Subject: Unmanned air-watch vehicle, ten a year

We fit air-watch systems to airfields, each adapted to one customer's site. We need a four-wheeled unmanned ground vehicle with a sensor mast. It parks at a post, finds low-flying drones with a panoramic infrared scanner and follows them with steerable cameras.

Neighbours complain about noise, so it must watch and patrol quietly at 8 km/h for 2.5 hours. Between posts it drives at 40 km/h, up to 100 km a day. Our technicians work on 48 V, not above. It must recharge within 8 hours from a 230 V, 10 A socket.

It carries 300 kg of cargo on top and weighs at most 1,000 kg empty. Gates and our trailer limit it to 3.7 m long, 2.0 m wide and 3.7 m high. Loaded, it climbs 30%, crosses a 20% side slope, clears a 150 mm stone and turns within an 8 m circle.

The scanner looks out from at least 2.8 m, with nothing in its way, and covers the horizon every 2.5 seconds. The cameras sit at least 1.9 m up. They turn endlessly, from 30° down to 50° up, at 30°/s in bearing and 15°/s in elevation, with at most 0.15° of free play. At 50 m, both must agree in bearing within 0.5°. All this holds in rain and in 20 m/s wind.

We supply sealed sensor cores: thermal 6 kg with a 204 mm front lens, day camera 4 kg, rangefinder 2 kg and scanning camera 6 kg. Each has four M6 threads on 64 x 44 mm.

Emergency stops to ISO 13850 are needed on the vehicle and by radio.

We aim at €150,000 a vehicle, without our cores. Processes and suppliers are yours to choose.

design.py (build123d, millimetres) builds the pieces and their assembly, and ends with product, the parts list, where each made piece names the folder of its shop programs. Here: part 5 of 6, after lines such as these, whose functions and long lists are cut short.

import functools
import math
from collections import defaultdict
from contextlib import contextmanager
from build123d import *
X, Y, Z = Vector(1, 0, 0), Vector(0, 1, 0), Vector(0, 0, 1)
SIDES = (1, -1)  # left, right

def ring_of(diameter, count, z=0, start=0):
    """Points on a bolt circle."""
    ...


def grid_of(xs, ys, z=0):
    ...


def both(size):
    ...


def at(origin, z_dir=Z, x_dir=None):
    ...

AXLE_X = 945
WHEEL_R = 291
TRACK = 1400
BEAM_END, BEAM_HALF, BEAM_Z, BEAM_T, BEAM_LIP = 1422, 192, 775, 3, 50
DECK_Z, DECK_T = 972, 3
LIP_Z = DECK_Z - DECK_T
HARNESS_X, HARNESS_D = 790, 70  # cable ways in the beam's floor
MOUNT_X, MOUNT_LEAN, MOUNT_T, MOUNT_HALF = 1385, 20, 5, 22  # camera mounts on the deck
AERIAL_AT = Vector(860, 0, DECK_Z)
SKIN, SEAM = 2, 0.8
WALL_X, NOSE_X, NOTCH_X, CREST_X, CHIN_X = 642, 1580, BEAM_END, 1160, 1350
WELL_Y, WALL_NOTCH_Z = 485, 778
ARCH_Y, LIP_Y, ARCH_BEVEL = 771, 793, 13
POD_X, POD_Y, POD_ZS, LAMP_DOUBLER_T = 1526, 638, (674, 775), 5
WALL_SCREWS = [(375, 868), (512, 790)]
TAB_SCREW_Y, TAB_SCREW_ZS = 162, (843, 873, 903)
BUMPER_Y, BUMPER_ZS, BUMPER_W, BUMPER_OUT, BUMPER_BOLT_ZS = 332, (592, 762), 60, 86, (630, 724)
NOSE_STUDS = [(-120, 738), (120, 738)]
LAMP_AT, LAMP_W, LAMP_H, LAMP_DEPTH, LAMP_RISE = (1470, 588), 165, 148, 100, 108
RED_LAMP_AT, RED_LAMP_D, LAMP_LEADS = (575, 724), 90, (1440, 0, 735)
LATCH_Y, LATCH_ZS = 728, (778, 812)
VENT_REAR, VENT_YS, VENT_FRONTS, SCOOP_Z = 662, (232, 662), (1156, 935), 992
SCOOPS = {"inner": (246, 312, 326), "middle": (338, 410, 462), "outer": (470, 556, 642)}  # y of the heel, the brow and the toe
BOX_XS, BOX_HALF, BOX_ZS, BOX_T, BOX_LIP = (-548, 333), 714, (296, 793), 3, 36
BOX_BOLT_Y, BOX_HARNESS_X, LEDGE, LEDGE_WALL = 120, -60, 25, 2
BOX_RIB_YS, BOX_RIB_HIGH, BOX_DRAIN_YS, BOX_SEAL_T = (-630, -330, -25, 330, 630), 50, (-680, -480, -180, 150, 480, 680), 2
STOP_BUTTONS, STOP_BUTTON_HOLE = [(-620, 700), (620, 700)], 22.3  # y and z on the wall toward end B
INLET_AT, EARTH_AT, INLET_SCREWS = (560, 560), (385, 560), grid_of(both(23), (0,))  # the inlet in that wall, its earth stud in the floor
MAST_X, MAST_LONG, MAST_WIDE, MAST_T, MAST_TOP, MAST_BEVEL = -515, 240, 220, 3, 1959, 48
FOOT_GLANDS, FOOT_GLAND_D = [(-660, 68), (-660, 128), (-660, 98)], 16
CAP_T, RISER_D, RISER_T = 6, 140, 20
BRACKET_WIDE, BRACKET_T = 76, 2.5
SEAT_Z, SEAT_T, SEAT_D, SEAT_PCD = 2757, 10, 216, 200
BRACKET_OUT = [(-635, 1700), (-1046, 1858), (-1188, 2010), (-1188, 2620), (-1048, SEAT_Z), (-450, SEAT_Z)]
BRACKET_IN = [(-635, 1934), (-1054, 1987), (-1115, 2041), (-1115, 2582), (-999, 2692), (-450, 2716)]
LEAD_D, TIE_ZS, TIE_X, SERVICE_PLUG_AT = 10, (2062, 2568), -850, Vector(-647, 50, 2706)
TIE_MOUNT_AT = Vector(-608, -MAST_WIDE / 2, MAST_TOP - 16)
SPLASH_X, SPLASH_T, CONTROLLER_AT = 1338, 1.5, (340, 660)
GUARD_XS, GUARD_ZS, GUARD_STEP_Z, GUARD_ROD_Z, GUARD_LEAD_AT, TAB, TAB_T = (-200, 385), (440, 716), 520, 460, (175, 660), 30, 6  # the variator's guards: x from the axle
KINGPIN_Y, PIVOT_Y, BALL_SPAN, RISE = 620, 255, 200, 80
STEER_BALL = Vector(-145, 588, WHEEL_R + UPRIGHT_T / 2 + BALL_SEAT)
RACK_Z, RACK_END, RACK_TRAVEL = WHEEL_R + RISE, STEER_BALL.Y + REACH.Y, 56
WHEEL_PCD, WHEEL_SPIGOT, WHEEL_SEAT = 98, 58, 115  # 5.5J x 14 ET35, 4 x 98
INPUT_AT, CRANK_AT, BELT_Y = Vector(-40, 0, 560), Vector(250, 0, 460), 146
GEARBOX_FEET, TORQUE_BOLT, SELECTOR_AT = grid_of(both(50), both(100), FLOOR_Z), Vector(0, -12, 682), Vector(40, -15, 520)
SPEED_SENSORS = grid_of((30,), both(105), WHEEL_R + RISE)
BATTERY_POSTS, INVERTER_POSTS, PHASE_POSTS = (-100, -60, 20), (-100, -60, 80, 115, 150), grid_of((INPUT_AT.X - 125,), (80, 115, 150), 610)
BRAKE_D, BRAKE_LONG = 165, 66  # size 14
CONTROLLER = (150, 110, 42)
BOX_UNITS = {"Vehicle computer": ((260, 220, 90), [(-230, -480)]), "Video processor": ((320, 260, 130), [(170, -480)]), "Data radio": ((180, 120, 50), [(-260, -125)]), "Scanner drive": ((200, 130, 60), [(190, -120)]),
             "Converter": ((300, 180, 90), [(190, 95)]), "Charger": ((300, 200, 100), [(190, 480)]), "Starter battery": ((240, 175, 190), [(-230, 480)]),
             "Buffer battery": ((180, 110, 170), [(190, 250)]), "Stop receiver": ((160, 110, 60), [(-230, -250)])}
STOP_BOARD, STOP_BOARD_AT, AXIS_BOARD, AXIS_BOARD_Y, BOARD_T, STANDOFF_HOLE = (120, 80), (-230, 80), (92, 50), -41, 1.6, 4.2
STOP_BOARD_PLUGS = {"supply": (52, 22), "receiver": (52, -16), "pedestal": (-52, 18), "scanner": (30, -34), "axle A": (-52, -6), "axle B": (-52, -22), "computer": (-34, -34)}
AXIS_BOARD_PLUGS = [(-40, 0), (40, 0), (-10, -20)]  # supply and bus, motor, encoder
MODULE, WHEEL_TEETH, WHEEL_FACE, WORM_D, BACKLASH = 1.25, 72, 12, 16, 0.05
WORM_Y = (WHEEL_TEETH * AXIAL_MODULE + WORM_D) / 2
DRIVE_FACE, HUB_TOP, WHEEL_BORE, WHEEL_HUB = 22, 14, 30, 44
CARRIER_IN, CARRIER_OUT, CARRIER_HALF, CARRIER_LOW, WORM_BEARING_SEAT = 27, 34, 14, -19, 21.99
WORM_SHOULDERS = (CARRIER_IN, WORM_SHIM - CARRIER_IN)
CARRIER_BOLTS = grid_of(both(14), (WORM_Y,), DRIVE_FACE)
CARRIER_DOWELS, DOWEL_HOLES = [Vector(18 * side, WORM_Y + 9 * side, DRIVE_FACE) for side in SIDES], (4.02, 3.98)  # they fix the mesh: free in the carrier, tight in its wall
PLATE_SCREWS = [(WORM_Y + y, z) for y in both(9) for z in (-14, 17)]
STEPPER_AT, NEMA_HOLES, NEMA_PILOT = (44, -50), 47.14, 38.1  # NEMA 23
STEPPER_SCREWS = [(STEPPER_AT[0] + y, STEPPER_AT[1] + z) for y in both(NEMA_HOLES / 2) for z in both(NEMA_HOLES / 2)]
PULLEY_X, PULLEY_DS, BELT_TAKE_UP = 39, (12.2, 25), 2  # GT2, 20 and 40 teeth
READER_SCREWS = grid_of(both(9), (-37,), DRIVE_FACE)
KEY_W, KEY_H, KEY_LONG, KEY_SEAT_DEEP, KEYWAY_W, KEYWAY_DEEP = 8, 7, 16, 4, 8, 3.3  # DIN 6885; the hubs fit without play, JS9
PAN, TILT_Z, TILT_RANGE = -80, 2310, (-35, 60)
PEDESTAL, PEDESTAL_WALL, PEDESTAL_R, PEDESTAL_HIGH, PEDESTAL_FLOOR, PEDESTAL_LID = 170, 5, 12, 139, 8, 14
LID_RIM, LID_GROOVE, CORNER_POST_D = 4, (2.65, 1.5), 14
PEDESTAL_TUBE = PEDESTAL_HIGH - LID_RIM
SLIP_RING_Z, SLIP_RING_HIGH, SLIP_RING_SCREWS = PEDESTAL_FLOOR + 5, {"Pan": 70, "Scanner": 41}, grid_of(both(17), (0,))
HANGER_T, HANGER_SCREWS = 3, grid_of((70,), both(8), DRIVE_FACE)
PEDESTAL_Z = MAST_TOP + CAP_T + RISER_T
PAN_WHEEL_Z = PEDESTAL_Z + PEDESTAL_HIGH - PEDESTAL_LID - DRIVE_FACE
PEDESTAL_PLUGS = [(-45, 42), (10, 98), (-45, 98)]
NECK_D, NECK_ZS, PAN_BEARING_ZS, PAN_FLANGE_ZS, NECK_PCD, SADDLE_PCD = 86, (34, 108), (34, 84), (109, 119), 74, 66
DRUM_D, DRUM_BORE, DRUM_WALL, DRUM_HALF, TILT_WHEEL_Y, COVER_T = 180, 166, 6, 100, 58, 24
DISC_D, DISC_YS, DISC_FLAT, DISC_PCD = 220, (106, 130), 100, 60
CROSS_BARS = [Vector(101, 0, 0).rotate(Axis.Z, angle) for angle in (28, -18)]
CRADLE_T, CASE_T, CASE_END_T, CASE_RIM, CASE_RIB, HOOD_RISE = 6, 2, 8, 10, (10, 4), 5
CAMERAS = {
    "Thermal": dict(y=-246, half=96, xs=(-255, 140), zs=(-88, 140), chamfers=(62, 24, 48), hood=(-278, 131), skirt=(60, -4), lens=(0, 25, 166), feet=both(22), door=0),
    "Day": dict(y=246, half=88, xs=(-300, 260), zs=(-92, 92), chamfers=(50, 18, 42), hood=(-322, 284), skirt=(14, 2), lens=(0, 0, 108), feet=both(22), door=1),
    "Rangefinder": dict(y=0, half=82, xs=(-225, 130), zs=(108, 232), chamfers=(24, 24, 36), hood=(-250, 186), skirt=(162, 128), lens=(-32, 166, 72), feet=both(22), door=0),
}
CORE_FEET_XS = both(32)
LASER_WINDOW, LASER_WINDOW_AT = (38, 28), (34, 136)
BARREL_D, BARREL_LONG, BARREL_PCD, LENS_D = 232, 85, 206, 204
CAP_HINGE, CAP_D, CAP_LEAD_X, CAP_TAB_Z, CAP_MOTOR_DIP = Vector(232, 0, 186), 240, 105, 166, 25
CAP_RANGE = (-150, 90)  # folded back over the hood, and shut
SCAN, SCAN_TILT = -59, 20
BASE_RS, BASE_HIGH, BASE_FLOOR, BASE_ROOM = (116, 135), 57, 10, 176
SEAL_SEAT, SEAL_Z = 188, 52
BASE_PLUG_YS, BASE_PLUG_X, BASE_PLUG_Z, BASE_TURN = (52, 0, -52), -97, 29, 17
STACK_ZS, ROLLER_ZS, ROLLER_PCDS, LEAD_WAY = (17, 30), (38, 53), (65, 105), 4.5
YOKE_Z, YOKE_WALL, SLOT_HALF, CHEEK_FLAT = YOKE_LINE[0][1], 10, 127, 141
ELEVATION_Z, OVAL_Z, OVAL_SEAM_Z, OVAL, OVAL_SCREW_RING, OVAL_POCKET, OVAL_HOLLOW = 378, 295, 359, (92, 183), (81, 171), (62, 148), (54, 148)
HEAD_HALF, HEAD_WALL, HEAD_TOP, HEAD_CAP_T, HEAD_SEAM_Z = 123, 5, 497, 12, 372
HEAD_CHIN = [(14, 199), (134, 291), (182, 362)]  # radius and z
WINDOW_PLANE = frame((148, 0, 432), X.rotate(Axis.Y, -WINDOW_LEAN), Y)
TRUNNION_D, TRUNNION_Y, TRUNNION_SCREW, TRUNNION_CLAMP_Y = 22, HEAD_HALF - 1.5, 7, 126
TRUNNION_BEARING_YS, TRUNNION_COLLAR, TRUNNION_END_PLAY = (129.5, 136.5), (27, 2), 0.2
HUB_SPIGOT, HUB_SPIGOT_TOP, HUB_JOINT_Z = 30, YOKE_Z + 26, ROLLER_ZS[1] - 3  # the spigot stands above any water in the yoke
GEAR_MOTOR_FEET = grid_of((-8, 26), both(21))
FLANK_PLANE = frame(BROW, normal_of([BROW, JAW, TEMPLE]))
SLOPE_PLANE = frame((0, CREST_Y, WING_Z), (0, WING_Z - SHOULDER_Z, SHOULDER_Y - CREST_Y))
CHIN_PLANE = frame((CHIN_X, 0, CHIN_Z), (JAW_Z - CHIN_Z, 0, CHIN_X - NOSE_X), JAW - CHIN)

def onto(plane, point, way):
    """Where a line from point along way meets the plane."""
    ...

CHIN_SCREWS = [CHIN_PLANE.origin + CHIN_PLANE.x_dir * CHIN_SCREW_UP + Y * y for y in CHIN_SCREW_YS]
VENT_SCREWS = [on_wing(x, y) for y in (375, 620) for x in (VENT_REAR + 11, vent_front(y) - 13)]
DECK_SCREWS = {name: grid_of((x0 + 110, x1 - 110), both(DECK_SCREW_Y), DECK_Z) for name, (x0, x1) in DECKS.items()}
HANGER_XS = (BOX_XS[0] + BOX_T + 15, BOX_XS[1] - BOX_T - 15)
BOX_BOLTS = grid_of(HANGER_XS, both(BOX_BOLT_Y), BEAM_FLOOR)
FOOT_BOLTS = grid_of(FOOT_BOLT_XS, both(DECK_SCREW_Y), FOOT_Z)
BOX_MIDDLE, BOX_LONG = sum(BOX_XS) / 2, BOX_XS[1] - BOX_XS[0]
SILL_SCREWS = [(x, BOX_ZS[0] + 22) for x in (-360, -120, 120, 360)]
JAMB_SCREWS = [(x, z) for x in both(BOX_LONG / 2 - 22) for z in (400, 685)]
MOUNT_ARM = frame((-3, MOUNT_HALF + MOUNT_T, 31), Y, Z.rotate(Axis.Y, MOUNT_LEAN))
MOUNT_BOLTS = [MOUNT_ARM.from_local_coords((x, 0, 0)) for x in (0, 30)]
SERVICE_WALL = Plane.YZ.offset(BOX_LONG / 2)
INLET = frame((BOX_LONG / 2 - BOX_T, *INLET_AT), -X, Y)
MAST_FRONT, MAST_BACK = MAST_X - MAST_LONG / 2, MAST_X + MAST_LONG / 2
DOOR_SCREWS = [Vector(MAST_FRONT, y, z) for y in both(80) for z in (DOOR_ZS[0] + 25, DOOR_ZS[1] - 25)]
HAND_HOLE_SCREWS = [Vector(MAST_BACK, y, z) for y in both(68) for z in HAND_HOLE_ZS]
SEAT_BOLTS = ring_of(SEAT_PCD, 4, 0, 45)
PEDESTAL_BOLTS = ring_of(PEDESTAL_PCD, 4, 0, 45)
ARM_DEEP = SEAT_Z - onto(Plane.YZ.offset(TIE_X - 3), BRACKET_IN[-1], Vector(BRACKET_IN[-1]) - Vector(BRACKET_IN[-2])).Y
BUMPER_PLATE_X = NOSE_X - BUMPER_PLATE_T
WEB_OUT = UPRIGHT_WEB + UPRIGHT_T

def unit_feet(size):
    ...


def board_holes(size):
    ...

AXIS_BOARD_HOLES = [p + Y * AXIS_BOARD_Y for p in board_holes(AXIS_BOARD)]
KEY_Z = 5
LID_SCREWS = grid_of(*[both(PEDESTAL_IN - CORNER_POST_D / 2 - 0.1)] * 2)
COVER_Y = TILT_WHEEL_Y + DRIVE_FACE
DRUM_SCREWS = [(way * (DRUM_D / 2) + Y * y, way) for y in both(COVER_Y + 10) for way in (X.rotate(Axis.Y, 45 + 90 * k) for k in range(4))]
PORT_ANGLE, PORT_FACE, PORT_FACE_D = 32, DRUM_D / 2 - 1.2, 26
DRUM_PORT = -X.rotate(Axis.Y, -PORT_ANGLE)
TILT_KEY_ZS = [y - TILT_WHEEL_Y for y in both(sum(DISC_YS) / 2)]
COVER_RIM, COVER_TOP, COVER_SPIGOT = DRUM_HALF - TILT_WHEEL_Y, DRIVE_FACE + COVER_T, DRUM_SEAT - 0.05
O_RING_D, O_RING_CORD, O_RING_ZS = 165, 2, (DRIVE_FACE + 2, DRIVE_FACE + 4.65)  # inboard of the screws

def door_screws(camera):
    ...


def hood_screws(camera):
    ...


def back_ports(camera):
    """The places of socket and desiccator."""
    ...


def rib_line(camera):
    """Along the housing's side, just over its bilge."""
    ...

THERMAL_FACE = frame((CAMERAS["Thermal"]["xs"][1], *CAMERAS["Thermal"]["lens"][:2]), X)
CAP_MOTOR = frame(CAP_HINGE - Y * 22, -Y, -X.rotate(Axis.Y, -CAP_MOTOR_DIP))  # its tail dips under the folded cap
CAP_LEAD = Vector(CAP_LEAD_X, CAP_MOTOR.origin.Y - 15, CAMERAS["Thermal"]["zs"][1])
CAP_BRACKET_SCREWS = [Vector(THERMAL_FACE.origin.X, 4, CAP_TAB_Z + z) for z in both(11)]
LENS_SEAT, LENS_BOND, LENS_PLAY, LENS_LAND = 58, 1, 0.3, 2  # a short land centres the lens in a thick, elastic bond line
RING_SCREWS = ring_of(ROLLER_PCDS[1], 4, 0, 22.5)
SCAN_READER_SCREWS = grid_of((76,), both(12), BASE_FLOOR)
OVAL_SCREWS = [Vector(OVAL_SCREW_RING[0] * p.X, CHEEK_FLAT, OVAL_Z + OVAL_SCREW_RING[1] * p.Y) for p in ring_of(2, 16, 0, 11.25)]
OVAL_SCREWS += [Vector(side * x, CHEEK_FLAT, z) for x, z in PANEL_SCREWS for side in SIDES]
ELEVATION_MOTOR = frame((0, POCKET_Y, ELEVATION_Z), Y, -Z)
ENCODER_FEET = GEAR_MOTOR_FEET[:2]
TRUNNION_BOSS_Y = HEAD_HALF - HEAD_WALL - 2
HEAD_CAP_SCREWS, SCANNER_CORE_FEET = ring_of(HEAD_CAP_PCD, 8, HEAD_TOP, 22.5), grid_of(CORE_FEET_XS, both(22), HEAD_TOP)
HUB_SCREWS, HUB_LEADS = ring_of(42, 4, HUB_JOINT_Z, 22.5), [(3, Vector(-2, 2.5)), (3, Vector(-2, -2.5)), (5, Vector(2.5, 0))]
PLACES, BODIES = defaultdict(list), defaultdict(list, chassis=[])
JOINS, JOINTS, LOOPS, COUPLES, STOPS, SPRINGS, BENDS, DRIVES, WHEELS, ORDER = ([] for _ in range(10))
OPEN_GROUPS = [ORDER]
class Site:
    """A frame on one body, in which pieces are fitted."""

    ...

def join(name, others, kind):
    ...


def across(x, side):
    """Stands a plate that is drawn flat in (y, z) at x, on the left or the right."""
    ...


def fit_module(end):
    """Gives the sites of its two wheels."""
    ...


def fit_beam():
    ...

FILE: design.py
def fit_box():
    box, floor_z = CHASSIS.at(Pos(BOX_MIDDLE, 0, 0)), BOX_ZS[0] + BOX_T
    with box.group("box", Z * -60, Y * -1500):
        floor = box.put("Box floor")
        walls = {s: box.put("Box service wall" if s > 0 else "Box wall", X * s * 60, place=at((0, 0, 0), Z, X * s), weld=floor) for s in SIDES}
        for y in BOX_RIB_YS:
            box.put("Box rib", Z * 60, place=at((0, y, floor_z + BOX_RIB_HIGH / 2), X), weld=[floor, *walls.values()])
        for s, x in zip((-1, 1), HANGER_XS):
            CHASSIS.put("Box hanger", Z * 60, place=Pos(x, 0, BEAM_Z), weld=walls[s])
        ledges = {}
        for s in SIDES:
            ledges[s] = box.put("Box ledge", Z * 60, place=at((0, s * (BEAM_HALF + 2 + LEDGE / 2), BOX_ZS[1] - BOX_SEAL_T - LEDGE / 2), X), weld=walls.values())
        for s in SIDES:
            side = box.at(at((0, 0, 0), Z, X * s))
            side.put("Beam seal", Z * 20, glue=ledges[s])
            for k in SIDES:
                side.put("Wall seal", Z * 20, place=Pos(k * (BOX_LONG - BOX_T) / 2, 0, 0), glue=walls[k * s])
        for s in SIDES:
            inside = s * (BOX_HALF - BOX_T)
            box.screws("Clinch nut M6", [(x, inside, z) for x, z in SILL_SCREWS], Y * -s, press=floor)
            for k in SIDES:
                box.screws("Clinch nut M6", [(x, inside, z) for x, z in JAMB_SCREWS if x * k > 0], Y * -s, press=walls[k])
        box.screws("Stud M6x20", [(*EARTH_AT, BOX_ZS[0])], Z, press=floor)
        box.screws("Stop nut M6", [(*EARTH_AT, floor_z)], Z)
        for point in STOP_BUTTONS:
            button = box.at(SERVICE_WALL.location * Pos(*point))
            button.put("Stop button", Z * 30)
            button.put("Stop contacts", Z * -30)
        inlet = box.at(INLET.location)
        inlet.put("Mains inlet", Z * 30)
        inlet.screws("Button screw M4x12", [p - Z * BOX_T for p in INLET_SCREWS], -Z)
        for piece, (size, places) in BOX_UNITS.items():
            site = box.at(Pos(*places[0], floor_z))
            site.put(piece, Z * 250, Y * (math.copysign(450, places[0][1]) - places[0][1]), Z * 270)
            site.screws("Button screw M6x12", [p - Z * BOX_T for p in unit_feet(size)], -Z)
        site = box.at(Pos(*STOP_BOARD_AT, BOX_ZS[0]))
        site.screws("Standoff M3x12", board_holes(STOP_BOARD), Z, press=floor)
        site.put("Stop board", Z * 520, place=Pos(0, 0, 12))
        site.screws("Button screw M3x8", [p + Z * (12 + BOARD_T) for p in board_holes(STOP_BOARD)], Z)
    CHASSIS.screws("Bolt M10x25", BOX_BOLTS, Z)
    for s in SIDES:
        side = box.at(at((0, 0, 0), Z, X * s))
        side.put("Box cover", Y * 600)
        side.screws("Button screw M6x12", [(x, BOX_HALF + SKIN, z) for x, z in SILL_SCREWS + JAMB_SCREWS], Y)


def fit_wing(module, end, s):
    hand, sided = HANDS[s], lambda p: Vector(p.X, s * p.Y, p.Z)
    slope, vent_screws = sided(SLOPE_PLANE.z_dir), [sided(p) for p in VENT_SCREWS]
    with module.group(f"wing {end} {hand}", Y * s * 700):
        top = module.put(f"Wing top {hand}")
        corner = module.put(f"Wing corner {hand}", Vector(40, s * 40, 0), weld=top)
        front = module.put(f"Wing front {hand}", X * 60, weld=[top, corner])
        module.put(f"Wing notch {hand}", Y * s * -60, weld=front)
        arch = module.put(f"Wheel arch {hand}", Z * -60, weld=[top, corner])
        module.put(f"Arch lip {hand}", Y * s * 60, weld=arch)
        module.put("Wing wall", X * -20 + Z * 60, place=across(WALL_X - SKIN / 2, s), weld=[top, arch])
        pod = module.put(f"Lamp pod {hand}", Vector(40, s * 40, 0), weld=corner)
        module.put("Lamp doubler", Z * -110, place=at(Z * (POD_ZS[1] - LAMP_DOUBLER_T / 2), Z * s), weld=pod)
        module.put("Lead grommet", Z * 20, place=Pos(LAMP_AT[0] - 28, s * LAMP_AT[1], POD_ZS[1]))
        module.put("Lamp grommet", sided(FLANK_PLANE.z_dir) * -30, place=at(sided(onto(FLANK_PLANE, LAMP_LEADS, Y)), sided(FLANK_PLANE.z_dir)))
        module.screws("Clinch nut M4", vent_screws, -slope, press=top)
        with module.group(f"vent {end} {hand}", Z * 60):
            vent = module.put(f"Vent frame {hand}")
            for size in SCOOPS:
                module.put(f"{size.capitalize()} scoop {hand}", Z * 60, weld=vent)
        module.screws("Button screw M4x10", [p + slope * 2 * SKIN for p in vent_screws], slope)
        lamp = module.at(Pos(LAMP_AT[0], s * LAMP_AT[1], POD_ZS[1] + SKIN))
        lamp.step([lamp.lay(f"Headlamp {hand}"), lamp.lay("Headlamp reflector"), lamp.lay("Headlamp glass"), lamp.lay("Indicator lens", Pos(0, s * (LAMP_W / 2 + 32), 0))], Z * 60)
        lamp.screws("Cap screw M10x30", [Z * -(SKIN + LAMP_DOUBLER_T)], -Z)
        red = module.at(at((POD_X + SKIN, s * RED_LAMP_AT[0], RED_LAMP_AT[1]), X))
        red.put("Red lamp", Z * 30)
        red.screws("Cap screw M5x12", grid_of(both(28), (0,), -SKIN), -Z)
        module.put("Wing latch", X * -50, place=Pos(WALL_X - SKIN, s * LATCH_Y, 0))
        module.screws("Cap screw M5x12", [(WALL_X, s * LATCH_Y, z) for z in LATCH_ZS], X)
        module.put("Arch liner", Vector(20, 0, -60), place=Pos(0, s * (ARCH_Y + WELL_Y) / 2, 0), glue=arch)
    module.screws("Button screw M6x12", [(WALL_X - SKIN, s * y, z) for y, z in WALL_SCREWS], -X)
    module.screws("Button screw M6x12", [(NOTCH_X + SKIN, s * TAB_SCREW_Y, z) for z in TAB_SCREW_ZS], X)
    module.put("Bumper", X * 40, place=Pos(NOSE_X + SKIN, s * BUMPER_Y, 0))
    module.screws("Cap screw M8x20", [(NOSE_X + SKIN + 8, s * BUMPER_Y, z) for z in BUMPER_BOLT_ZS], X)


def fit_body():
    for end, module in MODULES.items():
        with module.group(f"nose {end}", X * 300):
            nose = module.put("Nose panel")
            module.screws("Stud M6x20", [(NOSE_X + SKIN, y, z) for y, z in NOSE_STUDS], -X, press=nose)
        module.screws("Stop nut M6", [(BUMPER_PLATE_X, y, z) for y, z in NOSE_STUDS], -X, Z * -80)
        for s in SIDES:
            fit_wing(module, end, s)
        module.screws("Button screw M6x12", [p + CHIN_PLANE.z_dir * SKIN for p in CHIN_SCREWS], CHIN_PLANE.z_dir)


def fit_decks():
    for name, piece in (("A", "Deck A"), ("middle", "Middle deck"), ("B", "Deck B")):
        if name in MODULES:
            mount = MODULES[name].at(Pos(MOUNT_X, 0, DECK_Z))
            with CHASSIS.group(f"deck {name}", Z * 60):
                cover = CHASSIS.put(piece)
                if name == "B":
                    CHASSIS.put("Aerial", Z * 30, place=Pos(AERIAL_AT), glue=cover)
                mount.screws("Clinch nut M6", grid_of(both(18), (0,), -DECK_T), -Z, press=cover)
                mount.put("Camera mount", Z * 30)
                mount.screws("Button screw M6x16", grid_of(both(18), (0,), MOUNT_T), Z)
                mount.put("Camera mount arm", Y * 20, place=MOUNT_ARM.location)
                mount.screws("Button screw M6x12", [p - Y * MOUNT_T for p in MOUNT_BOLTS], -Y)
        else:
            CHASSIS.put(piece, Z * 60)
        CHASSIS.screws("Button screw M6x12", DECK_SCREWS[name], Z)


def fit_mast():
    with CHASSIS.group("mast", Z * 100):
        foot = CHASSIS.put("Mast foot")
        with CHASSIS.group("mast back", Z * 50):
            mast = CHASSIS.put("Mast", weld=foot)
            CHASSIS.screws("Clinch nut M4", [p - X * MAST_T for p in HAND_HOLE_SCREWS], -X, press=mast)
        side = CHASSIS.put("Mast side", Y * 50, weld=[foot, mast])
        ribs = [CHASSIS.put("Mast rib", X * -100, place=Pos(0, 0, z), weld=[mast, side]) for _, z in (BRACKET_OUT[0], BRACKET_IN[0])]
        with CHASSIS.group("mast front", X * -50):
            front = CHASSIS.put("Mast front", weld=[foot, mast, side, *ribs])
            CHASSIS.screws("Clinch nut M4", [p + X * MAST_T for p in DOOR_SCREWS], X, press=front)
        cap = CHASSIS.put("Mast cap", Z * 80, weld=[mast, side, front])
        CHASSIS.put("Mast riser", Z * 50, place=Pos(MAST_X, 0, MAST_TOP + CAP_T), weld=cap)
        strips = [CHASSIS.put(f"Bracket {strip} strip", Y * 200, weld=front) for strip in ("outer", "inner")]
        cheeks = [CHASSIS.put("Bracket cheek", Y * s * 200, place=Pos(0, s * (BRACKET_WIDE - BRACKET_T) / 2, 0), weld=[front, *strips]) for s in SIDES]
        CHASSIS.put("Bracket end", X * 30, weld=[*strips, *cheeks])
        seat = CHASSIS.put("Scanner seat", Z * 50, place=Pos(MAST_X, 0, SEAT_Z), weld=strips[0])
        for s, cheek in zip(SIDES, cheeks):
            CHASSIS.put("Seat gusset", Y * s * 90, place=at((MAST_X, s * BRACKET_WIDE / 2, SEAT_Z), Z, X * s), weld=[seat, cheek])
    CHASSIS.screws("Countersunk screw M12x30", FOOT_BOLTS, Z)
    CHASSIS.screws("Mast grommet", [(x, y, LIP_Z) for x, y in FOOT_GLANDS], Z)
    CHASSIS.put("Tie mount", Y * -20, place=at(TIE_MOUNT_AT, -Y), glue=mast)
    CHASSIS.put("Mast door", X * -40)
    CHASSIS.screws("Button screw M4x10", [p - X * MAST_T for p in DOOR_SCREWS], -X)


def fit_worm_wheel(shaft_site):
    """Key, wheel and nut on a shaft; gives the wheel."""
    shaft_site.put("Key", X * 5, Z * -190, place=at((WHEEL_BORE / 2 - KEY_SEAT_DEEP, 0, KEY_Z), X, Z))
    with shaft_site.group(f"{shaft_site.body} wheel", Z * -200):
        wheel = shaft_site.put("Worm wheel")
        shaft_site.put("Encoder ring", Z * 20, glue=wheel)
    shaft_site.put("Lock nut", Z * -190, place=Pos(0, 0, -WHEEL_FACE / 2 - 7))
    return wheel


def fit_reader(drive):
    drive.put("Encoder reader", Z * -30)
    drive.screws("Button screw M3x8", [p - Z * 4 for p in READER_SCREWS], -Z)


def fit_worm_drive(drive, axis, wall, wheel, speed):
    """Worm, belt and stepper in their carrier, slid into mesh with the wheel."""
    worm = drive.joint(f"{axis} worm", "hinge", f"{axis} worm", (0, WORM_Y, 0), X)
    rotor = drive.joint(f"{axis} rotor", "hinge", f"{axis} rotor", (0, *STEPPER_AT), X)
    with drive.group(f"{axis} drive", Y * 50):
        carrier = drive.put("Worm carrier")
        screw = worm.put("Worm", X * 80, place=at((0, WORM_Y, 0), X, -Y))
        for s, shoulder in zip(SIDES, WORM_SHOULDERS):
            drive.bearing("708", at((shoulder, WORM_Y, 0), X * s), worm.body, X * s * 40, carrier, screw)
        drive.put("Worm shim", X * -20, place=at((-CARRIER_OUT, WORM_Y, 0), X))
        for s, piece in ((1, "Motor plate"), (-1, "Bearing plate")):
            drive.put(piece, X * s * 30)
            drive.screws("Button screw M4x10", [(s * (CARRIER_OUT + 3), *p) for p in PLATE_SCREWS], X * s)
        motor = drive.unit("Stepper stator", "Stepper rotor", rotor.body, X * -30, place=at((CARRIER_OUT, *STEPPER_AT), X))
        drive.screws("Button screw M4x10", [(CARRIER_OUT + 3, *p) for p in STEPPER_SCREWS], X)
        pulleys = []
        for site, piece, centre, shaft in ((rotor, "Motor pulley", STEPPER_AT, 6.35), (worm, "Worm pulley", (WORM_Y, 0), 8)):
            hub = site.at(at((PULLEY_X, *centre), X))
            pulleys.append(hub.put(piece, Z * 25))
            for way in (X, Y):
                hub.screws("Set screw M3x4", [way * (shaft / 2 + 4) + Z * 12], way)
        band = drive.lay("Toothed belt", Plane.YZ.offset(PULLEY_X + 4.5).location)
        OPEN_GROUPS[-1].append({"put": [band], "in_place": "wound"})
    drive.screws("Dowel 4x20", [p - Z * 5.5 for p in CARRIER_DOWELS], Z, Z * 16, press=wall)
    drive.screws("Cap screw M5x16", [p + Z * 8 for p in CARRIER_BOLTS], Z, Z * 16)
    COUPLES.append({"follows": f"{axis} worm", "drive": axis, "ratio": WHEEL_TEETH, "between": [screw, wheel]})
    COUPLES.append({"follows": f"{axis} rotor", "drive": f"{axis} worm", "between": pulleys, "belt": band})
    DRIVES.append({"joint": axis, "by": motor, "rated": 35, "peak": 65, "speed": speed})  # at low speed; at 45 degrees a second the stepper gives about 10 N m


def fit_axis_board(wall):
    """On posts that stand on z = 0."""
    wall.screws("Board post", AXIS_BOARD_HOLES, Z, Z * PEDESTAL_HIGH)
    wall.put("Axis board", Z * 140, place=Pos(0, AXIS_BOARD_Y, 12))
    wall.screws("Button screw M3x8", [p + Z * (12 + BOARD_T) for p in AXIS_BOARD_HOLES], Z, Z * PEDESTAL_HIGH)


def fit_camera(name):
    """A camera in its housing, screwed down on the cradle that is there."""
    camera = CAMERAS[name]
    site, face, out = TILT.at(Pos(0, camera["y"], 0)), camera["xs"][1], X * -SIDES[camera["door"]]
    with site.group(f"{name.lower()} housing", Z * 60):
        tub = site.put(f"{name} tub")
        rim = site.put(f"{name} frame", Z * 200, weld=tub)
        fixed = site.put(f"{name} back" if camera["door"] else f"{name} front", Z * 200, weld=tub)
        for s in SIDES:
            site.screws("Clinch nut M4", [p + Y * s * camera["half"] for p in hood_screws(camera)], Y * -s, press=tub)
        site.put(f"{name} roof", Z * 60, weld=[tub, rim, fixed])
        if name != "Rangefinder":
            rear, front = rib_line(camera)
            for s in SIDES:
                site.put(f"{name} rib", Y * s * 20, place=at((rear + front) / 2 + Y * s * (camera["half"] + CASE_T + CASE_RIB[1] / 2), front - rear, Z), weld=tub)
        if name == "Thermal":
            lens = site.at(THERMAL_FACE.location)
            barrel_ = lens.put("Lens barrel", Z * 30)
            for point in ring_of(BARREL_PCD, 4, 0, 45):
                lens.screws("Cap screw M6x16", [point - Z * CASE_END_T], -Z, -point, Z * -420)
            lens.put("Thermal lens", Z * 50, place=Pos(0, 0, LENS_SEAT), glue=barrel_)
            site.put("Sealing grommet", Z * 20, place=Pos(CAP_LEAD))
            site.put("Cap bracket", Z * 40)
            site.screws("Button screw M4x10", [p + X * 3 for p in CAP_BRACKET_SCREWS], X)
            flap = site.joint("lens cap", "hinge", "lens cap", CAP_HINGE, Y, range=CAP_RANGE)
            motor = site.unit("Gear motor", "Gear motor shaft", flap.body, Y * -30, place=CAP_MOTOR.location, turn=-CAP_MOTOR_DIP)
            site.at(CAP_MOTOR.location).screws("Button screw M3x8", [p + Z * 5 for p in GEAR_MOTOR_FEET], Z)
            with flap.group("cap and hub", Y * 20, Z * 60):
                cap = flap.put("Lens cap", place=Pos(CAP_HINGE + (CAP_HINGE.Z - THERMAL_FACE.origin.Z, 0, face + BARREL_LONG + 0.5 - CAP_HINGE.X)))
                flap.put("Cap hub", Y * -20, place=at(CAP_HINGE - Y * 18, Y, -X), glue=cap)
            flap.screws("Set screw M3x4", [CAP_HINGE + (0, -12, 6.5)], Z, Z * 30)
            DRIVES.append({"joint": "lens cap", "by": motor, "rated": 1.5, "peak": 2.5, "speed": 60, "brake": True})
        if name == "Rangefinder":
            site.put("Rangefinder window", X * -20, place=at((face, *camera["lens"][:2]), X), glue=fixed)
            site.put("Laser window", X * -20, place=at((face, *LASER_WINDOW_AT), X), glue=fixed)
    site.put(f"{name} core", Z * (20 if name == "Thermal" else 11), out * 600)
    site.screws("Button screw M6x16", grid_of(CORE_FEET_XS, camera["feet"], camera["zs"][0] - CASE_T - CRADLE_T), -Z)
    site.put(f"{name} gasket", out * 20)
    with site.group(f"{name.lower()} door", out * 20):
        door = site.put(f"{name} front" if camera["door"] else f"{name} back")
        if name == "Day":
            site.put("Day window", X * -20, place=at((face, *camera["lens"][:2]), X), glue=door)
    site.screws("Button screw M4x16", door_screws(camera), out)
    for piece, port in zip(("Connector", "Desiccator"), back_ports(camera)):
        site.put(piece, X * -50, place=at(port, -X))
    site.put(f"{name} hood", Z * 200)
    for s in SIDES:
        site.screws("Button screw M4x10", [p + Y * s * (camera["half"] + 2 * CASE_T) for p in hood_screws(camera)], Y * s)


def fit_slip_ring(site, name, body):
    """Screws it down on z = 0; gives its rotor."""
    _, rotor = site.unit(f"{name} slip ring", f"{name} slip ring rotor", body, Z * 120)
    site.screws("Button screw M3x8" if name == "Scanner" else "Button screw M3x6", [p + Z * 3 for p in SLIP_RING_SCREWS], Z)
    return rotor


def fit_pan_unit():
    pedestal, pan_drive = CHASSIS.at(Pos(MAST_X, 0, PEDESTAL_Z)), CHASSIS.at(Pos(MAST_X, 0, PAN_WHEEL_Z))
    pan_shaft = pan_drive.joint("pan", "hinge", DRUM.body, Z * PAN_BEARING_ZS[1], Z).at(Rot(0, 0, PAN))
    floor = pedestal.put("Pedestal floor")
    walls = pedestal.put("Pedestal", Z * 30, weld=floor)
    for point in LID_SCREWS:
        pedestal.put("Corner post", Z * PEDESTAL_HIGH, place=Pos(point + Z * PEDESTAL_FLOOR), weld=[floor, walls])
    pedestal.screws("Bolt M6x45", [p + Z * PEDESTAL_FLOOR for p in PEDESTAL_BOLTS], Z, Z * PEDESTAL_HIGH)  # they stand out below as studs
    fit_axis_board(pedestal.at(Pos(0, 0, PEDESTAL_FLOOR)))
    for piece, places in (("Connector", PEDESTAL_PLUGS[:2]), ("Capped socket", PEDESTAL_PLUGS[2:])):
        pedestal.screws(piece, [(-PEDESTAL / 2, y, z) for y, z in places], -X)
    with pedestal.group("pan unit", Z * 130):
        lid = pan_drive.put("Pedestal lid")
        pedestal.put("Lid seal", Z * -20, place=Pos(0, 0, PEDESTAL_TUBE + LID_GROOVE[1] / 2))
        with pan_drive.group("neck", Z * 30):
            neck = pan_drive.put("Neck")
            upper = pan_drive.bearing("6007", Pos(0, 0, PAN_BEARING_ZS[1]), DRUM.body, Z * -80, neck)
            pan_drive.put("Neck spacer", Z * -70)
            pan_shaft.put("Bearing spacer", Z * -70)
            lower = pan_drive.bearing("6007", Pos(0, 0, PAN_BEARING_ZS[0]), DRUM.body, Z * -30, neck)
            pan_drive.put("Pan seal", Z * 20, place=Pos(0, 0, NECK_ZS[1] - 8), press=neck)
        pan_drive.screws("Cap screw M5x20", ring_of(NECK_PCD, 4, DRIVE_FACE, 45), -Z)
        fit_reader(pan_drive)
        with pan_drive.group("drum", Z * 140):
            DRUM.put("Drum")
            DRUM.put("Saddle", Z * -30)
            DRUM.put("Connector", DRUM_PORT * 20, place=at(DRUM_PORT * PORT_FACE, DRUM_PORT))
            shaft = pan_shaft.put("Pan shaft", Z * -20, press=[upper[1], lower[1]])
            pan_shaft.screws("Countersunk screw M6x35", ring_of(SADDLE_PCD, 4, PAN_FLANGE_ZS[0], 45), -Z)
        pan_shaft.put("Wheel spacer", Z * -60)
        fit_worm_drive(pan_drive, "pan", lid, fit_worm_wheel(pan_shaft), 45)
        with pan_drive.group("pan slip ring", Z * -130):
            pan_drive.put("Slip ring hanger")
            seat = pedestal.at(Pos(0, 0, SLIP_RING_Z))
            rotor = fit_slip_ring(seat, "Pan", DRUM.body)
            seat.on(DRUM.body).put("Drive sleeve", Z * 40, place=Pos(0, 0, SLIP_RING_HIGH["Pan"] + 4), press=[rotor, shaft])
        pan_drive.screws("Button screw M4x10", [p - Z * HANGER_T for p in HANGER_SCREWS], -Z)
    for point in LID_SCREWS:
        pan_drive.screws("Cap screw M5x20", [point + Z * (DRIVE_FACE + 8)], Z, Z * 10, point)


def fit_tilt_unit():
    DRUM.joint("tilt", "hinge", TILT.body, (0, 0, 0), -Y, range=TILT_RANGE, after={"lens cap": CAP_RANGE[0]})
    rings, covers = {}, []
    for s, piece in ((1, "Drive cover"), (-1, "Board cover")):
        side = DRUM.at(at(Y * s * TILT_WHEEL_Y, Y * s, X * -s))
        with side.group(piece.lower(), Z * 260):
            cover = side.put(piece)
            rings[s] = side.bearing("6205", Pos(0, 0, DRIVE_FACE), TILT.body, Z * -30, cover)[1]
            covers.append((side, cover))
            side.put("Cover seal", Z * -20, place=Pos(0, 0, sum(O_RING_ZS) / 2))
            if s > 0:
                fit_reader(side)
                tilt_shaft = side.on(TILT.body)
                shaft = tilt_shaft.put("Tilt shaft", Z * -80)
                fit_worm_drive(side, "tilt", cover, fit_worm_wheel(tilt_shaft), 22)
                COUPLES[-2]["ratio"] *= -1  # tilt counts upward, against the drive's z
            else:
                fit_axis_board(side.at(at(Z * DRIVE_FACE, -Z, -X)))
    join(shaft, rings.values(), "press")
    for point, way in DRUM_SCREWS:
        DRUM.screws("Button screw M5x16", [point], way)
    # The press backs each inner ring through the seal's empty seat; the seals follow over a sleeve that covers the key seats
    for side, cover in covers:
        side.put("Tilt seal", Z * 40, place=Pos(0, 0, COVER_TOP - 7.5), press=cover)
    for z in TILT_KEY_ZS:
        tilt_shaft.put("Key", X * 20, place=at((12.5 - KEY_SEAT_DEEP, 0, z), X, Z))


def fit_positioner():
    with CHASSIS.group("positioner", Z * 50):
        fit_pan_unit()
        fit_tilt_unit()
    CHASSIS.screws("Stop nut M6", [p + (MAST_X, 0, MAST_TOP) for p in PEDESTAL_BOLTS], -Z, Z * -130, X * 200)
    CHASSIS.put("Hand hole cover", X * 40)
    CHASSIS.screws("Button screw M4x10", [p + X * MAST_T for p in HAND_HOLE_SCREWS], X)
    for s, y in ((1, DISC_YS[1]), (-1, -DISC_YS[0])):
        TILT.put("Tilt disc", Y * s * 40, place=Plane.XZ.offset(-y).location)
    for p in CROSS_BARS:
        TILT.put("Cross bar", X * 50, place=at((p.X, 0, p.Y), Y))
    for s, name in ((1, "Day"), (-1, "Thermal")):
        on_disc = lambda points, y: [(p.X, s * y, p.Y) for p in points]
        TILT.screws("Cap screw M6x35", on_disc(CROSS_BARS, DISC_YS[1]), Y * s)
        TILT.put(f"{name} cradle", Y * s * 30)
        TILT.screws("Cap screw M6x20", on_disc(ring_of(DISC_PCD, 4, 0, 45), DISC_YS[1] + CRADLE_T), Y * s)
        TILT.screws("Cap screw M8x20", [Y * s * (DISC_YS[1] + CRADLE_T)], Y * s)
        fit_camera(name)
    with TILT.group("rangefinder", Z * 60):
        TILT.put("Bridge")
        fit_camera("Rangefinder")
    TILT.screws("Button screw M6x16", grid_of(both(25), both(sum(DISC_YS) / 2), DISC_FLAT + CRADLE_T), Z)

def fit_scanner():
    base = SCANNER_BASE
    base.joint("scanner", "hinge", YOKE.body, Z * ROLLER_ZS[0], Z)
    YOKE.joint("scanner elevation", "hinge", OPTICS.body, Z * ELEVATION_Z, -Y, range=both(SCAN_TILT))
    with base.group("scanner base", Z * 40):
        body = base.put("Scanner base")
        base.put("Scanner seal", Z * 20, place=Pos(0, 0, SEAL_Z), press=body)
        housing = base.put("Motor ring", Z * 60)
        base.screws("Cap screw M5x16", [p + Z * 5.5 for p in RING_SCREWS], -Z)
        brushes = fit_slip_ring(base.at(Pos(0, 0, BASE_FLOOR)), "Scanner", YOKE.body)
        stack = base.at(Pos(0, 0, STACK_ZS[0]))
        stator = stack.lay("Frameless motor stack")
        base.step([stator, stack.lay("Frameless motor windings")], Z * 70)
        join(stator, housing, "glue")
        with YOKE.group("scanner rotor", Z * 60):
            sleeve = YOKE.put("Rotor sleeve")
            motor = [stator, stack.on(YOKE.body).put("Frameless motor rotor", Z * -30, glue=sleeve)]
            base.unit("Roller outer ring", "Roller inner ring", YOKE.body, Z * 30, place=Pos(0, 0, ROLLER_ZS[0]), turn=SCAN - BASE_TURN)
            hub = YOKE.put("Scanner hub", Z * 20)
            YOKE.screws("Cap screw M4x16", [p + Z * 4.5 for p in HUB_SCREWS], Z)
        base.screws("Cap screw M5x20", ring_of(ROLLER_PCDS[1], 8, ROLLER_ZS[1] - 5.4), Z)
        YOKE.put("Drive sleeve", Z * 40, place=Pos(0, 0, BASE_FLOOR + SLIP_RING_HIGH["Scanner"] + 4), press=[brushes, hub])
        YOKE.put("Hub plug", Z * 20, place=Pos(0, 0, HUB_SPIGOT_TOP), press=hub)
        base.put("Scanner encoder reader", Z * 60)
        base.screws("Button screw M3x8", [p + Z * 4 for p in SCAN_READER_SCREWS], Z)
        for piece, ys in (("Connector", BASE_PLUG_YS[:1]), ("Capped socket", BASE_PLUG_YS[1:])):
            base.screws(piece, [(BASE_PLUG_X, y, BASE_PLUG_Z) for y in ys], -X)
    SEAT.screws("Bolt M8x20", [p - Z * SEAT_T for p in SEAT_BOLTS], -Z, Z * -50)
    with YOKE.group("yoke", Z * 30):
        yoke = YOKE.put("Scanner yoke")
        YOKE.put("Scanner encoder ring", Z * -20, glue=yoke)
    YOKE.screws("Cap screw M5x30", ring_of(ROLLER_PCDS[0], 8, YOKE_Z + YOKE_WALL), Z)
    with OPTICS.group("optical head", Z * 380):
        head = OPTICS.put("Scanner head")
        OPTICS.put("Scanner window", WINDOW_PLANE.z_dir * 40, place=WINDOW_PLANE.location, glue=head)
        OPTICS.put("Connector", Z * -20, place=at(Z * HEAD_CHIN[0][1], -Z))
    units = {}
    for piece, feet, turn in (("Gear motor", GEAR_MOTOR_FEET, 0), ("Elevation encoder", ENCODER_FEET, 180)):
        cheek = YOKE.at(Rot(0, 0, turn))
        pivot, pocket = cheek.on(OPTICS.body).at(at(Z * ELEVATION_Z, Y)), cheek.at(ELEVATION_MOTOR.location)
        with pocket.group(f"{piece.lower()} with trunnion", Z * 50):
            trunnion = pivot.put("Trunnion")
            pivot.on(YOKE.body).bearing("6805", Pos(0, 0, TRUNNION_BEARING_YS[0]), OPTICS.body, Z * -20, shaft=trunnion)
            units[piece] = pocket.unit(piece, f"{piece} shaft", OPTICS.body, Z * 20)
            pivot.screws("Set screw M4x6", [(8.5, 0, TRUNNION_CLAMP_Y)], X, X * 4)
        pocket.screws("Cap screw M3x12", [p + Z * 5 for p in feet], Z)
        pivot.screws("Cap screw M4x16", grid_of((0,), both(TRUNNION_SCREW), TRUNNION_BOSS_Y), -Z, Z * -60, Y * -160)
    with OPTICS.group("scanning camera", Z * 15, X * -22, Z * 95, X * 40, Z * 130):
        OPTICS.put("Scanner cap")
        OPTICS.put("Head seal", Z * -20, place=Pos(0, 0, HEAD_TOP + LID_GROOVE[1] / 2))
        OPTICS.put("Scanner core", Z * -20)
        OPTICS.screws("Button screw M6x25", [p + Z * HEAD_CAP_T for p in SCANNER_CORE_FEET], Z)
    OPTICS.screws("Button screw M4x16", [p + Z * 9 for p in HEAD_CAP_SCREWS], Z)
    for cheek in (YOKE, YOKE.at(Rot(0, 0, 180))):
        cheek.put("Upper oval cover", Y * 40)
        cheek.put("Lower oval cover", Y * 40)
        cheek.screws("Button screw M4x16", [p + Y * 6 for p in OVAL_SCREWS], Y)
    DRIVES.append({"joint": "scanner", "by": motor, "rated": 1.4, "peak": 4, "speed": 180})
    DRIVES.append({"joint": "scanner elevation", "by": units["Gear motor"], "rated": 1.5, "peak": 2.5, "speed": 18, "brake": True})


CHASSIS = Site()
MODULES = {"A": Site(Rot(0, 0, 180)), "B": CHASSIS}
HANDS = {1: "left", -1: "right"}
WHEEL_DRIVES = {"A": {"rated": 850, "peak": 1200, "speed": 437}, "B": {"rated": 350, "peak": 480, "speed": 2190}}  # 8 and 40 km/h
DRUM = Site(Pos(MAST_X, 0, TILT_Z) * Rot(0, 0, PAN), "drum")
TILT = DRUM.on("cameras")
SEAT = Site(Pos(MAST_X, 0, SEAT_Z + SEAT_T))
SCANNER_BASE = SEAT.at(Rot(0, 0, BASE_TURN))
YOKE = SEAT.at(Rot(0, 0, SCAN)).on("yoke")
OPTICS = YOKE.on("optical head")
CONSOLE_AT = Vector(-706, -336, SCOOP_Z + SKIN)


def fit_robot():
    wheels = {}
    for end, module in MODULES.items():
        with module.group(f"module {end}", X * 100):
            wheels.update(fit_module(end))
    fit_beam()
    fit_body()
    fit_box()
    for name, hub in wheels.items():
        middle = Pos(0, 0, TRACK / 2 - KINGPIN_Y)
        hub.step(pair := [hub.lay("Wheel", middle), hub.lay("Tyre", middle)], Z * 220)
        hub.screws("Bolt M12x25", ring_of(WHEEL_PCD, 4, WHEEL_SEAT + 5), Z)
        WHEELS.append([f"wheel {name}", pair[1]])
    fit_mast()
    fit_decks()
    fit_positioner()
    fit_scanner()
    CHASSIS.put("Console", Z * 50, place=Pos(CONSOLE_AT), rests=["Inner scoop left-1", "Middle scoop left-1"])  # it lies there only while the vehicle is parked
    wire_robot()


def copies(piece, shape):
    return [shape.moved(place) for place in PLACES[piece]]


# ---------------------------------------------------------------- cables

CABLES = []
BEAM_LANE_Z, MODULE_LANE_Y = 860, 180
SLOTS = [Vector(x, y) for y in (-21, -7, 7, 21) for x in (-14, 0, 14)] + [Vector(26, 3)]  # side by side in the beam's cable ways; the last is the alternator's


def cable(d, *runs):
    """A cable along straight runs (a site and its points), its corners bent to three diameters' radius or more."""
    points = [(site.body, site.point(point)) for site, *corners in runs for point in corners]
    through = [[*points[0], (points[1][1] - points[0][1]).normalized()]]
    for k, ((_, a), (body, b), (_, c)) in enumerate(zip(points, points[1:], points[2:])):
        into, out = (b - a).normalized(), (c - b).normalized()
        room = min((b - a).length * (0.95 if k == 0 else 0.49), (c - b).length * (0.95 if k == len(points) - 3 else 0.49))
        setback = min(room, 5 * d * max(0.5, math.tan(math.radians(into.get_angle(out) / 2))))
        through += [[body, b - into * setback, into], [body, b + out * setback, out]]
    through.append([*points[-1], (points[-1][1] - points[-2][1]).normalized()])
    CABLES.append({"d": d, "finish": "black rubber", "through": through})


def socket(unit, side, z):
    """From a socket of a unit in the box up to z."""
    if unit == "Stop board":
        x, y, top = Vector(STOP_BOARD_AT) + (*STOP_BOARD_PLUGS[side], BOX_ZS[0] + 12 + BOARD_T)
    else:
        (long, _, high), [(x, y)] = BOX_UNITS[unit]
        x, y, top = x + 25 - long / 2, y + 25 * side, BOX_ZS[0] + BOX_T + high + 12
    return [(BOX_MIDDLE + x, y, top), (BOX_MIDDLE + x, y, z)]


def trunk(unit, side, slot):
    """From a unit in the box up into the beam."""
    z = 620 + 8 * slot
    return (CHASSIS, *socket(unit, side, z), SLOTS[slot] + (BOX_HARNESS_X, 0, z), SLOTS[slot] + (BOX_HARNESS_X, 0, BEAM_LANE_Z + SLOTS[slot].X))


def drop(end, slot, z):
    """From the beam down into an axle module."""
    way = SLOTS[slot] + MODULES[end].point(X * HARNESS_X)
    return (CHASSIS, way + Z * (BEAM_LANE_Z + SLOTS[slot].X), way + Z * z)


def wire_box():
    for k, (d, a, b) in enumerate([(10, ("Charger", -1), ("Converter", 1)), (8, ("Converter", 1), ("Starter battery", 1)), (6, ("Converter", -1), ("Vehicle computer", -1)), (8, ("Converter", -1), ("Video processor", -1)),
                                   (6, ("Converter", -1), ("Stop board", "supply")), (4, ("Stop board", "scanner"), ("Scanner drive", 1)), (6, ("Vehicle computer", 1), ("Data radio", -1)),
                                   (6, ("Vehicle computer", 1), ("Video processor", 1)), (6, ("Vehicle computer", 1), ("Stop board", "computer")), (6, ("Video processor", 1), ("Scanner drive", -1)),
                                   (9, ("Converter", -1), ("Scanner drive", -1)), (6, ("Stop receiver", 1), ("Stop board", "receiver")), (4, ("Vehicle computer", 1), ("Stop receiver", -1)),
                                   (14, ("Converter", -1), ("Buffer battery", 1))]):
        cable(d, (CHASSIS, *socket(*a, 535 + 6 * k), *socket(*b, 535 + 6 * k)[::-1]))
    box = CHASSIS.at(Pos(BOX_MIDDLE, 0, 0))
    inlet, earth = box.at(INLET.location), Vector(*EARTH_AT, BOX_ZS[0] + BOX_T)
    cable(8, (inlet, Z * 40, Z * 100), (CHASSIS, *socket("Charger", 1, INLET_AT[1])[::-1]))
    cable(3, (inlet, (0, 10, 40), (0, 10, 56)), (box, earth + (-4, 0, 3)))
    for point in STOP_BUTTONS:
        cable(6, (box.at(SERVICE_WALL.location), (*point, -47), (*point, -110)), (CHASSIS, *socket("Stop receiver", -1, 600)[::-1]))
    for slot, unit, side, y in ((1, "Data radio", 1, -4), (1, "Stop receiver", 1, 0), (2, "Vehicle computer", 1, 4)):
        foot = AERIAL_AT + Y * y
        cable(3, trunk(unit, side, slot), (CHASSIS, (foot.X, foot.Y, BEAM_LANE_Z + 40), foot))


def wire_module(end, slots):
    module, lane, face = MODULES[end], MODULE_LANE_Y, SPLASH_X + SPLASH_T / 2 + CONTROLLER[2] + 12
    y, rack_x, input_x, bay_x = CONTROLLER_AT[0] + 25 - CONTROLLER[0] / 2, AXLE_X + STEER_BALL.X - 17, AXLE_X + INPUT_AT.X, AXLE_X - 250
    guard_x, guard_z = AXLE_X + GUARD_LEAD_AT[0], GUARD_LEAD_AT[1]
    inlet, outlet = (CONTROLLER_AT[1] + z for z in (25, -25))
    plug = lambda z, out: [(face, y, z), (face + out, y, z)]
    cable(10, trunk("Converter", -1, slots[0]), drop(end, slots[0], 710), (module, (HARNESS_X, lane, 710), (face + 50, lane, 710), *plug(inlet, 50)[::-1]))
    cable(6, trunk("Stop board", f"axle {end}", slots[1]), drop(end, slots[1], 700), (module, (HARNESS_X, lane, 700), (face + 36, lane, 700), *plug(inlet, 36)[::-1]))
    cable(8, (module, *plug(outlet, 40), (face + 40, lane, 690), (rack_x, lane, 690), (rack_x, -20, 620), (rack_x, -20, RACK_Z + 150)))
    cable(5, (module, *plug(outlet, 50), (face + 50, -lane, 710), (input_x, -lane, 710), (input_x, -80, 680), (input_x, -80, INPUT_AT.Z + BRAKE_D / 2)))
    selector = SELECTOR_AT + (AXLE_X + 40, 0, 22)
    cable(4, (module, *plug(outlet, 80), (face + 80, lane, 676), (selector.X, lane, 676), selector + Z * 80, selector))
    for sensor in SPEED_SENSORS:
        cable(4, (module, *plug(outlet, 90), (face + 90, -lane, 668), (AXLE_X + 102, -lane, 668), (AXLE_X + 102, -60, 620), (AXLE_X + 102, -60, 440), (AXLE_X + 102, sensor.Y, sensor.Z), sensor + X * (AXLE_X + 20)))
    for s, hand in HANDS.items():
        upright, caliper = module.on(f"upright {end} {hand}"), Vector(AXLE_X + 126, s * (KINGPIN_Y + WEB_OUT), WHEEL_R)
        cable(5, (module, *plug(outlet, 26), (face + 26, s * lane, 660), (guard_x, s * lane, guard_z), (guard_x, s * 270, guard_z), (guard_x, s * 300, 600), (1130, s * 400, 330)), (upright, caliper - Y * s * 110, caliper))
        hole = onto(FLANK_PLANE, LAMP_LEADS, Y)
        inside, outside = (Vector(p.X, s * p.Y, p.Z) for p in (hole - FLANK_PLANE.z_dir * 30, hole + FLANK_PLANE.z_dir * 30))
        lead = (module, *plug(outlet, 60), (face + 60, s * 380, 690), inside, outside)
        cable(5, lead, (module, (LAMP_AT[0] - 28, s * LAMP_AT[1], hole.Z), (LAMP_AT[0] - 28, s * LAMP_AT[1], POD_ZS[1] + SKIN + LAMP_RISE - LAMP_H / 2)))
        cable(4, lead, (module, (POD_X - 28, s * RED_LAMP_AT[0], RED_LAMP_AT[1]), (POD_X + SKIN, s * RED_LAMP_AT[0], RED_LAMP_AT[1])))
    if end == "A":
        post_x = AXLE_X + 108
        for post in BATTERY_POSTS[:2]:
            cable(18, (module, (post_x, post, 695), (bay_x, post, 695), (bay_x, post, 534)))
        for post in PHASE_POSTS:
            cable(18, (module, (bay_x, post.Y, 534), (bay_x, post.Y, post.Z), post + X * AXLE_X))
        cable(5, (module, (bay_x, 30, 534), (bay_x, 30, 690), (input_x, 176, 700), (input_x, 176, INPUT_AT.Z + 107)))
        cable(13, trunk("Converter", 1, slots[2]), drop(end, slots[2], 695), (module, (post_x - 200, 40, 695), (post_x - 60, BATTERY_POSTS[2], 695), (post_x, BATTERY_POSTS[2], 695)))
        cable(6, (module, *plug(outlet, 70), (face + 70, -lane, 700), (bay_x - 30, -lane, 700), (bay_x, 30, 640), (bay_x, 30, 534)))
    else:
        engine = CRANK_AT + X * AXLE_X
        starter, governor, pump = engine + (98, -100, 185), engine + (108, 40, 40), engine + (-108, -100, 40)
        for post, slot, stud_y, z in ((-1, slots[2], starter.Y, 695), (1, 0, starter.Y + 40, 683)):
            cable(10, trunk("Starter battery", post, slot), drop(end, slot, z), (module, (HARNESS_X, -lane, z), (face + 20, -lane, z), (face + 20, stud_y, starter.Z - 35), (starter.X + 35, stud_y, starter.Z - 35)))
        cable(6, (module, *plug(outlet, 70), (face + 20, governor.Y, governor.Z), governor))
        alternator = engine + (112, -157, 0)
        cable(10, trunk("Converter", 1, 12), drop(end, 12, 647), (module, (HARNESS_X, -lane, 647), (face + 20, -lane, 647), (face + 20, alternator.Y, alternator.Z), alternator))
        cable(8, (module, (bay_x + 10, -140, 675), (bay_x + 10, -140, 708), (1010, -140, 690), (1010, pump.Y, pump.Z), pump))


def wire_mast():
    pedestal, side = CHASSIS.at(Pos(MAST_X, 0, PEDESTAL_Z)), BRACKET_WIDE / 2 + LEAD_D / 2 + 0.3
    rise = lambda k, z: (CHASSIS, (*FOOT_GLANDS[k], BEAM_LANE_Z), (*FOOT_GLANDS[k], z))
    plug = lambda k, out: (pedestal, (-PEDESTAL / 2 - 56 - out, *PEDESTAL_PLUGS[k]), (-PEDESTAL / 2 - 56, *PEDESTAL_PLUGS[k]))
    spine = [((a + c) / 2, side, (b + d) / 2) for (a, b), (c, d) in zip(BRACKET_OUT[1:-1], BRACKET_IN[1:-1])]
    scanner_plug = Vector(BASE_PLUG_X - 56, BASE_PLUG_YS[0], BASE_PLUG_Z)
    cable(LEAD_D, trunk("Scanner drive", 1, 9), rise(1, 1600), (CHASSIS, (MAST_FRONT - 70, side, 1800), *spine, (TIE_X + 30, side, SEAT_Z - ARM_DEEP / 2), (TIE_X + 70, side, SEAT_Z + 36)),
          (SCANNER_BASE, scanner_plug - X * 40, scanner_plug))
    cable(8, trunk("Video processor", 1, 10), rise(0, 1900), (pedestal, (-PEDESTAL / 2 - 100, 80, PEDESTAL_PLUGS[1][1])), plug(1, 44))
    cable(8, trunk("Stop board", "pedestal", 11), rise(2, 1880), (pedestal, (-PEDESTAL / 2 - 100, 70, PEDESTAL_PLUGS[0][1])), plug(0, 44))
    cable(4, (CHASSIS, (TIE_X + 10, side + 1, SEAT_Z - ARM_DEEP / 2), SERVICE_PLUG_AT + Z * 26, SERVICE_PLUG_AT))
    ties = [CHASSIS.lay("Long cable tie", Pos(spine[1][0], 0, z)) for z in TIE_ZS] + [CHASSIS.lay("Short cable tie", at((TIE_X, 0, SEAT_Z - ARM_DEEP / 2), -X, Z))]
    ORDER.append({"put": ties, "in_place": "tied"})
    for tie in ties:
        join(tie, "Bracket cheek-2", "tie")
    CHASSIS.put("Service plug", Y * 40, place=Pos(SERVICE_PLUG_AT))


def wire_head():
    pedestal, pan, tilt = CHASSIS.at(Pos(MAST_X, 0, PEDESTAL_Z)), CHASSIS.at(Pos(MAST_X, 0, PAN_WHEEL_Z)), DRUM.at(at(Y * TILT_WHEEL_Y, Y, -X))
    wall, board, back = 8 - PEDESTAL / 2, PEDESTAL_FLOOR + 12 + BOARD_T, Vector(CARRIER_OUT - 56, *STEPPER_AT)
    power, motor, encoder = (Vector(x, AXIS_BOARD_Y + y, board) for x, y in AXIS_BOARD_PLUGS)
    cable(4, (pedestal, (wall, *PEDESTAL_PLUGS[0]), (power.X, power.Y, PEDESTAL_PLUGS[0][1]), power))
    cable(5, (pedestal, (wall, *PEDESTAL_PLUGS[1]), (-56, *PEDESTAL_PLUGS[1]), (-56, 0, 24), (-11, 0, 24)))
    cable(4, (pedestal, (wall, *PEDESTAL_PLUGS[0]), (-58, *PEDESTAL_PLUGS[0]), (-40, 0, 34), (-11, 0, 34)))  # supply and bus, on to the tilt board
    cable(4, (pedestal, motor, motor + Z * 32), (pan, (-42, -30, back.Z), back - X * 20, back))
    cable(3, (pedestal, encoder, encoder + Z * 50), (pan, (0, -62, -20), (0, -62, DRIVE_FACE - 10), (0, -40, DRIVE_FACE - 10)))
    low, face = PEDESTAL_Z + SLIP_RING_Z + SLIP_RING_HIGH["Pan"] + 14 - TILT_Z, 12 + BOARD_T - COVER_Y
    power, motor, encoder = (Vector(-x, face, AXIS_BOARD_Y + y) for x, y in AXIS_BOARD_PLUGS)
    cable(4, (DRUM, (3, 0, low), (3, 0, power.Z), power + Y * 28, power))
    cable(5, (DRUM, (-3, 0, low), (-3, 0, -36), DRUM_PORT * 50, DRUM_PORT * (PORT_FACE - 8)))
    cable(4, (DRUM, motor, motor + Y * 30), (tilt, (-48, -30, -84), back - X * 26, back))
    cable(3, (DRUM, encoder, encoder + Y * 30), (tilt, (16, -62, -20), (0, -62, DRIVE_FACE - 10), (0, -40, DRIVE_FACE - 10)))
    outlet = DRUM_PORT * (PORT_FACE + 56)
    for name, camera in CAMERAS.items():
        port = back_ports(camera)[0] + Y * camera["y"]
        cable(6, (DRUM, outlet, outlet + DRUM_PORT * 60), (TILT, (port.X - 70, port.Y / 2, -130), port - X * 96, port - X * 56))
        cable(5, (TILT, port + X * 8, port + X * 60))
    thermal = TILT.at(Pos(0, CAMERAS["Thermal"]["y"], 0))
    cable(3, (thermal, (-20, 0, 63), (-20, CAP_LEAD.Y, 110), CAP_LEAD - Z * 20, CAP_LEAD + Z * 26, *(CAP_MOTOR.from_local_coords((x, 0, 15)) for x in (88, 72))))
